We keep getting asked for a small ground rod clamp: the thing that joins a building's bare copper earthing wire to a driven rod. Our customers are electricians wiring houses and small shops. They fit it after the rod is driven, with the rod's top free, often kneeling over a small inspection pit with one hand on the wire. So I want one tool, nothing that has to come off to fit or change a wire, and a wire that can't slip aside while they tighten. It has to suit 3/4 inch rods as sold, which measure 17.3 to 19.05 mm, and wire from 10 AWG solid (2.6 mm) to 2 AWG stranded (7.4 mm).

They all carry a 1/2 inch spanner, so use that. Expect 15 N m on it. The clamp mustn't crack, strip or bend out of use at that, and they should be able to undo it and tighten it again years later. It gets buried in soil or concrete and must pass UL 467 for that. It should also survive a fault of 3.5 kA for half a second with 2 AWG wire.

Pits are tight, so keep it under 70 mm long when it's open for fitting. Keep it under 80 g too, since metal and freight will be much of what we pay. We'd sell about 200,000 a year and need to make it for around $2. How it's made and who makes it is up to you.

---

**What the joint has to do**

The rod and wire together measure between 17.3 + 2.6 = 19.9 mm and 19.05 + 7.4 = 26.45 mm. The clamp must take up that 6.5 mm difference and still open far enough to pass over the rod.

I size for 17 N m, a little over the 15 N m expected. On a dry 3/8 inch thread with a torque factor of 0.2, the thrust is 17 / (0.2 × 0.009525) = 8.9 kN. I use 9 kN throughout.

**A closed ring and one bolt**

A U-bolt with a saddle and two nuts would do the job, but that is four pieces, two nuts to tighten evenly, and something to drop in the pit.

An open C with one bolt could go on anywhere along the rod, but the rod's top is free, so nobody needs that. All the thrust would also bend its single side. With a lever of at least 12 mm, 9 kN gives 108 N m. At 240 MPa and 16 mm of width that needs a spine about 13 mm thick.

A closed ring shares the pull between two side walls and needs only one bolt. It drops over the rod and the bolt squeezes everything together. That makes two pieces, which also suits the $2.

**Which side the wire goes**

If the bolt pressed on the wire, its turning tip would chew a 2.6 mm conductor over a 7 mm contact. I put the wire on the far side of the rod instead. The bolt turns against the rod, and the wire is pressed straight onto it over about 18 mm, the width of the ring there. Fault current then passes directly from wire to rod and does not depend on the thread.

**A seat the wire can't leave**

With a flat end to the window, the gap beside a round rod widens on both sides and the wire can roll out. I use a V with curved flanks and a 4 mm radius at the bottom, so even the 7.4 mm wire lies on the bottom and isn't wedged between the flanks. With the rod centred, the gap beside the wire narrows on both sides to 1.1 mm or less for every pair, well under the wire's diameter.

The window is 19.5 mm wide, which leaves 0.45 mm of play on the largest rod. At 20 mm, a 2.6 mm wire could just enter the 2.7 mm gap beside the smallest rod, if that rod lay against one wall. The window is 27.6 mm long, so the largest rod and wire leave 1.2 mm.

The V also helps the strength. A flat end 18 mm wide and 5 mm thick, spanning 23.5 mm between wall centres, would carry 9,000 × 23.5 / 8 = 26.4 N m, or 352 MPa. Sloping flanks carry part of that thrust as a pull into the side walls.

**Metal where the thrust bends the ring**

The side walls are 4 mm thick and about 16 mm wide. Plain tension in them is 9,000 / (2 × 4 × 15.9) = 71 MPa, with bending on top. A leaded red brass with a proof strength near 100 MPa has little left for the bending. Aluminium bronze CuAl10 has about 240 MPa, contains no lead, and is mostly copper, which suits burial beside copper wire.

Bending is worst behind the seat and beside the bolt. The nose therefore swells from about 3 mm at its rims to 6.1 mm in the middle, and the round end is 4.4 mm. An even 6 mm wall would be simpler, but the ring alone would weigh about 570 mm² × 16.5 mm × 7.6 g/cm³ = 71 g, leaving too little of the 80 g for boss and bolt.

**The bolt and its thread**

A stock 5/16 inch bolt already has a 1/2 inch head. But at 17 N m its 6.2 mm root would see about 360 MPa in torsion, and cold-worked bronze yields in shear near 260 MPa. A 3/8-16 thread has a 7.5 mm root and sees 16 × 17,000 / (π × 7.5³) = 205 MPa. Its standard head needs a 9/16 inch spanner, so this bolt is our own: 3/8-16 with a head 12.6 mm across flats, in phosphor bronze.

The boss is 16.2 mm across, which leaves 3.3 mm of metal round the thread. It is 8.75 mm from its face to the window on the axis. Past the countersink, about 7 mm is full thread.

The bolt is 21 mm long under the head. On the smallest rod and wire it reaches 7.7 mm into the window, with the head still about 4.5 mm off the boss. Any more length would only make the open clamp longer. The thread's lead angle is 3.4 degrees against a friction angle near 10, so it holds itself without a locknut.

**Making 200,000 a year**

*Body.* Milling it from a 42.5 × 27.5 × 19.4 mm block takes 172 g of bronze. At about $10 a kilo that is most of the $2 before any cutting. Sand casting puts the metal where it is needed.

The mould could part across the rod's axis and form the window without a core. The window would then need draft from both ends, leaving a ridge and flash in the middle of the wire seat. I part the mould on the plane that holds both the rod's and the bolt's axis, and use a core for a straight window. The rims get 1.5 degrees of draft, and the boss blends in with 3 mm fillets. The casting is fed through the boss, whose end is faced anyway. Facing, drilling, countersinking and tapping share one set-up.

*Bolt.* Turning it from hexagon bar would cut away much of the metal. Cold heading from wire loses only the trimmings round the hexagon, and the thread is rolled. The blank is 8.4 mm, and the head is upset to 14.2 mm round before trimming.

Nothing is bought finished.

**Putting it together**

1. Wash and dry the tapped body. Leave the thread unoiled.
2. Start the bolt from outside and check that it turns freely by hand.
3. Run it in far enough to stay put in transit.

**Check against the brief**

- **Rods of 17.3 to 19.05 mm, wires of 2.6 to 7.4 mm:** met for every pair at the drawn sizes, with 0.45 mm of play across and 1.2 mm along at the largest, before casting tolerance.
- **Wire stays put:** met at the drawn width. Even with the smallest rod against one wall, the gap beside it is 19.5 − 17.3 = 2.2 mm, too narrow for a 2.6 mm wire. Once the rod bears on the wire, the gap narrows on both sides for every pair. Below 19.05 mm the largest rod wouldn't enter, and from 17.3 + 2.6 = 19.9 mm the smallest wire could slip aside, so trial castings must show that the core holds the width between the two. If it can't, the window must be sized after casting.
- **One tool, nothing comes off:** met. With the tip level with the window's wall, over two turns of full thread still hold the bolt.
- **1/2 inch spanner:** met, at 12.6 mm across flats.
- **Under 70 mm open:** met, at 24 + 9.75 + 21 + 5.3, or about 60 mm.
- **Under 80 g:** met, at 70 g.
- **15 N m, and reusable:** to be tested on castings, at 17 N m. I estimate that the ring gives 0.25 mm and keeps about 0.05 mm. Undoing it after years in soil isn't shown: after a corrosion test, the thread must come free below the 21 N m or so at which the bolt yields.
- **3.5 kA for half a second:** to be tested.
- **Burial and UL 467:** to be tested. Both alloys hold over 80% copper.
- **$2:** not costed. Two pieces, a casting with one machining set-up and a headed bolt serve it, but quotes for 200,000 a year must settle it before release.

The weak spots are these:

- **Over-tightening:** the ring yields locally at full thrust, and pulling harder bends it for good. Grease on the thread, with a torque factor near 0.13, would raise the thrust to 13.7 kN, so the thread should stay dry. Nothing ensures that in a pit, so this stays open: the ring's bending must be worked out at both thrusts, and its walls thickened where they would bend out of use.
- **Bolt torsion:** it reaches about 0.8 of yield at 17 N m.
- **Thread engagement:** on the largest rod and wire only about 5.3 mm of full thread is engaged. Taking half the cylinder at the tapped hole's 7.9 mm bore, shear in the bolt's thread is 9,000 / (π × 7.9 × 5.3 / 2) = 137 MPa, against about 260. In the softer body it is 9,000 / (π × 9.525 × 5.3 / 2) = 113 MPa, against 0.58 × 240 = 139. Both hold at 9 kN. At the 13.7 kN of a greased thread the body's would see 173 MPa and yield, so the boss must grow by at least 1.5 mm, which adds about 2 g.

design.py (build123d, millimetres) builds the pieces and their assembly, and ends with product, the parts list, where each made piece names the folder of its shop programs. Its other words: bodies: what moves as one, the first standing still; joints: a tree, each at 0 in the pose drawn; stops: copies that meet at the end of a range; order: each copy with the way it comes from, and how far; show: about six seconds of the product at work; stands: false if it is held, hung or bolted down; mounted: what a wall, door or bench holds; comes_out: pulls right out; yearly: how many are made in a year; spec: the ratings, loads, sizes and flows of such a product; tools: tool points with their payload.

FILE: design.py
"""Acorn clamp: holds one copper wire of 10 to 2 AWG against a 3/4 inch ground rod."""
from math import copysign, radians, tan

from build123d import *


# Thread of boss and bolt: 3/8-16 UNC, ASME B1.1
INCH = 25.4
THREAD_D = 3 / 8 * INCH
PITCH = INCH / 16

# Window for a UL 467 rod of 3/4 inch (17.3 to 19.05). A wire of 10 to 2 AWG (2.6 to 7.4) lies in the round bottom of the V,
# where the gap to the rod is widest, so it can't slip aside. y runs from the centre of the round end toward this seat.
WINDOW_W = 19.5  # passes the largest rod, but leaves no room for the smallest wire beside the smallest rod
SHOULDER_Y = 9.2
APEX_Y = 18.4
FLANK_R = 21
SHOULDER_R = 7
SEAT_R = 4

# Wall: heaviest beside the boss and behind the seat, where the bolt's thrust bends it most.
# Outside, the nose lies one wall beyond a V that is blunt at the rims and pointed between them: 6 thick behind the wire.
WALL = 4
HEEL = 0.4  # added at the round end
RIM_APEX_Y = 17.4
SWELL_APEX_Y = 22.5
SWELL_FLANK_R = 200
NOSE_Y = RIM_APEX_Y + WALL

# Band, along the rod: it flares toward the nose, for a longer wire seat
BAND = 16.5
NOSE_BAND = 19.4
DRAFT = 1.5
RIM_R = 1.2
LIP_R = 0.4
LIP_W = 1.2
SEAM_R = 0.5
SEAM_H = 0.15

# Boss
BOSS_D = 16.2
BOSS_END = 18.5
BOSS_R = 0.8
BLEND_R = 3
COUNTERSINK_D = 11.2
COUNTERSINK_ANGLE = 82  # just deep enough to clear the bolt's plain neck

# Bolt, with a head one size under standard, for a 1/2 inch spanner (12.42 to 12.7 across flats, ASME B18.2.1)
BOLT_L = 21
HEAD_AF = 12.6
HEAD_D = 14.2  # the round head from which the hexagon is trimmed
HEAD_H = 5.3
CORNER_R = 1
CROWN_D = 12
CROWN_ANGLE = 40
DISH_D = 10.4
DISH_FLOOR_D = 8.6
DISH_DEPTH = 0.3
CROWN_R = 0.8
WASHER_D = 12
WASHER_H = 0.6
NECK_D = 8.4  # the shank before rolling: class 2A has a pitch diameter of 8.35 to 8.46
NECK_L = PITCH
NECK_R = 0.5
TIP_D = 7  # a flat tip
TIP_ANGLE = 25

AXIS_Z = NOSE_BAND / 2
HEAD_GAP = 1.1
HEAD_TURN = 37


def outline(wall=0, heel=0, apex_y=APEX_Y, flank_r=FLANK_R):
    """The window seen along the rod, or the outside of a wall round it."""
    half = WINDOW_W / 2
    with BuildSketch() as sketch:
        with BuildLine():
            Line((half, -heel), (half, SHOULDER_Y))
            RadiusArc((half, SHOULDER_Y), (0, apex_y), -flank_r)
            mirror(about=Plane.YZ)
            CenterArc((0, -heel), half, 180, 180)
        make_face()
        if wall:
            offset(amount=wall, kind=Kind.INTERSECTION)
        fillet(sketch.vertices().group_by(Axis.Y)[-2], SHOULDER_R + wall)
        fillet(sketch.vertices().group_by(Axis.Y)[-1], SEAT_R + wall)
    return sketch.sketch


def half_band(proud=0):
    """The room between the flared rims on one side of the parting, drafted from it."""
    with BuildPart() as band:
        with BuildSketch(Plane.YZ):
            with BuildLine():
                level = Polyline((-NOSE_Y, 0), (-NOSE_Y, BAND / 2 + proud), (0, BAND / 2 + proud))
                flare = TangentArc(level @ 1, (NOSE_Y, NOSE_BAND / 2 + proud), tangent=(1, 0))
                Polyline(flare @ 1, (2 * NOSE_Y, NOSE_BAND / 2), (2 * NOSE_Y, 0))
                mirror(about=Plane.XZ)
            make_face()
        extrude(amount=WINDOW_W, taper=DRAFT)
    return band.part


def off_parting(edges):
    return edges.filter_by(lambda edge: abs(edge.center().X) > 0.1)


def make_body(tapped=True):
    """Sand casting, parted at x = 0. The rod runs along z and the bolt along y."""
    boss_face = Plane.XZ.offset(BOSS_END)
    rim, waist = outline(WALL, HEEL, RIM_APEX_Y), outline(WALL, HEEL, SWELL_APEX_Y, SWELL_FLANK_R)
    # The core's seam round each mouth of the window, drawn as an even bead
    with BuildPart() as lips:
        extrude(outline(LIP_W), amount=BAND, both=True)
        add(half_band(SEAM_H), mode=Mode.INTERSECT)
        fillet(off_parting(lips.edges(Select.NEW)), SEAM_R)
    with BuildPart() as body:
        # Ring and boss, blended
        loft([Pos(Z=-NOSE_BAND / 2) * rim, waist, Pos(Z=NOSE_BAND / 2) * rim])
        with BuildSketch(boss_face):
            Circle(BOSS_D / 2)
        extrude(amount=-BOSS_END)
        fillet(body.edges(Select.NEW), BLEND_R)
        fillet(body.faces().sort_by(Axis.Y)[0].edges(), BOSS_R)
        # One half, with rounded rims
        add(half_band(), mode=Mode.INTERSECT)
        fillet(off_parting(body.edges(Select.NEW)), RIM_R)
        add(lips)
        # Window, with lips that don't nick the wire
        extrude(outline(), amount=BAND, both=True, mode=Mode.SUBTRACT)
        fillet(off_parting(body.edges(Select.NEW)), LIP_R)
        mirror(about=Plane.YZ)
        # The mould's seam across each rim, at the boss and at the nose, drawn as an even bead
        parting = body.edges() - off_parting(body.edges())
        for edge in parting.filter_by(lambda edge: abs((edge % 0.5).Y) > 0.98 and edge.length > 2 * SEAM_R):
            sunk = edge @ 0.5 - Vector(0, 0, copysign(SEAM_R - SEAM_H, (edge @ 0.5).Z))
            along = Plane(sunk, x_dir=edge % 0.5, z_dir=(1, 0, 0))
            with BuildSketch(along):
                SlotCenterToCenter(edge.length, 2 * SEAM_R)
                split(bisect_by=Plane.XZ)
            revolve(axis=Axis(sunk, along.x_dir))
        if tapped:
            with Locations(boss_face):
                CounterSinkHole(THREAD_D / 2, COUNTERSINK_D / 2, BOSS_END, COUNTERSINK_ANGLE)  # tapped right through
    return body.part


def point_length(shank_d):
    return (shank_d - TIP_D) / 2 / tan(radians(TIP_ANGLE))


def bolt_section(shank_d):
    """Half section of the bolt with its head still round: x is the radius, y the height over the washer face."""
    crown_drop = (HEAD_D - CROWN_D) / 2 * tan(radians(CROWN_ANGLE))
    shank = [(0, -BOLT_L), (TIP_D, -BOLT_L), (shank_d, point_length(shank_d) - BOLT_L), (shank_d, -NECK_L)]
    neck = [(NECK_D, PITCH / 4 - NECK_L), (NECK_D, 0)]
    head = [(WASHER_D, 0), (WASHER_D, WASHER_H), (HEAD_D, WASHER_H), (HEAD_D, HEAD_H - crown_drop), (CROWN_D, HEAD_H)]
    dish = [(DISH_D, HEAD_H), (DISH_FLOOR_D, HEAD_H - DISH_DEPTH), (0, HEAD_H - DISH_DEPTH)]
    with BuildSketch() as section:
        Polygon(*[(d / 2, z) for d, z in shank + neck + head + dish], align=None)
        fillet(section.vertices().sort_by_distance((NECK_D / 2, 0))[0], NECK_R)
        fillet(section.vertices().filter_by(lambda v: v.X > 0 and v.Y > HEAD_H / 2), CROWN_R)
    return section.sketch


def make_bolt():
    """Cold headed, trimmed and rolled. The washer face lies at z = 0 and the shank points to -z."""
    with BuildPart() as bolt:
        revolve(Plane.XZ * bolt_section(THREAD_D))
        with BuildSketch() as hexagon:
            RegularPolygon(HEAD_AF / 2, 6, major_radius=False)
            fillet(hexagon.vertices(), CORNER_R)
        extrude(amount=BOLT_L, both=True, mode=Mode.INTERSECT)
    return bolt.part


if __name__ == "__main__":
    assembly = Compound(children=[
        Location((0, 0, AXIS_Z)) * make_body(),  # Body-1
        Location((0, -BOSS_END - HEAD_GAP, AXIS_Z), (90, 0, HEAD_TURN)) * make_bolt(),  # Bolt-1
    ])

HOME = 360 * HEAD_GAP / PITCH  # head on the boss
OUT = HOME - 360 * BOLT_L / PITCH  # off its thread
OPEN = OUT + 360 * (BOSS_END - WINDOW_W / 2) / PITCH  # tip level with the window, ready for the rod

product = {
    "name": "Acorn ground rod clamp, 3/4 inch",
    "yearly": 200000,
    "pieces": {  # both are bare metal
        "Body": {"folder": "body", "material": "bronze CuAl10", "finish": "#a8937f bronze",
                 "threads": [{"male": False, "d": THREAD_D, "pitch": PITCH, "from": [0, -BOSS_END, 0], "to": [0, -WINDOW_W / 2, 0]}]},
        "Bolt": {"folder": "bolt", "material": "phosphor bronze", "finish": "#dfa07c bronze",
                 "threads": [{"male": True, "d": THREAD_D, "pitch": PITCH, "from": [0, 0, point_length(NECK_D) - BOLT_L], "to": [0, 0, -NECK_L]}]},
    },
    "bodies": {"ring": ["Body-1"], "bolt": ["Bolt-1"]},
    "joints": [{"name": "tighten", "type": "screw", "on": "ring", "moves": "bolt", "at": [0, -BOSS_END, AXIS_Z], "axis": [0, 1, 0],
                "pitch": PITCH, "range": [OUT, HOME], "comes_out": True}],
    "stops": [{"joint": "tighten", "at": HOME, "between": ["Bolt-1", "Body-1"]}],  # when empty; in use rod and wire stop it sooner
    "order": [{"put": ["Body-1"]}, {"put": ["Bolt-1"], "from": [0, -1, 0], "travel": BOLT_L}],
    "show": [{"move": {"tighten": OPEN}, "seconds": 3}, {"move": {"tighten": 0}, "seconds": 3}],
    "stands": False,
    "mounted": ["Body-1"],  # it holds itself on the rod, between the bolt's tip and the wire in the seat
    "spec": {"volts": 600, "amps": 115, "hz": 60, "ka": 3.5, "watts_lost": 0.7,  # with 2 AWG at its limit; normally no current flows
             "grams": 70,
             "mates": [["Body-1", "ground rod 3/4 inch"], ["Body-1", "wire 10 to 2 AWG"]],
             "swap": {"pull": [0, 0, 1], "grip": "Body-1", "release": "tighten", "live": False, "tools": True},
             # Tightened with the thread dry. The thrust returns through the boss; the ring gives 0.25, of which about 0.05 stays.
             "loads": [{"joint": "tighten", "newton_metres": 17},
                       {"on": "Body-1", "newtons": 9000, "way": [0, 1, 0], "at": [0, APEX_Y, AXIS_Z]}]},
}
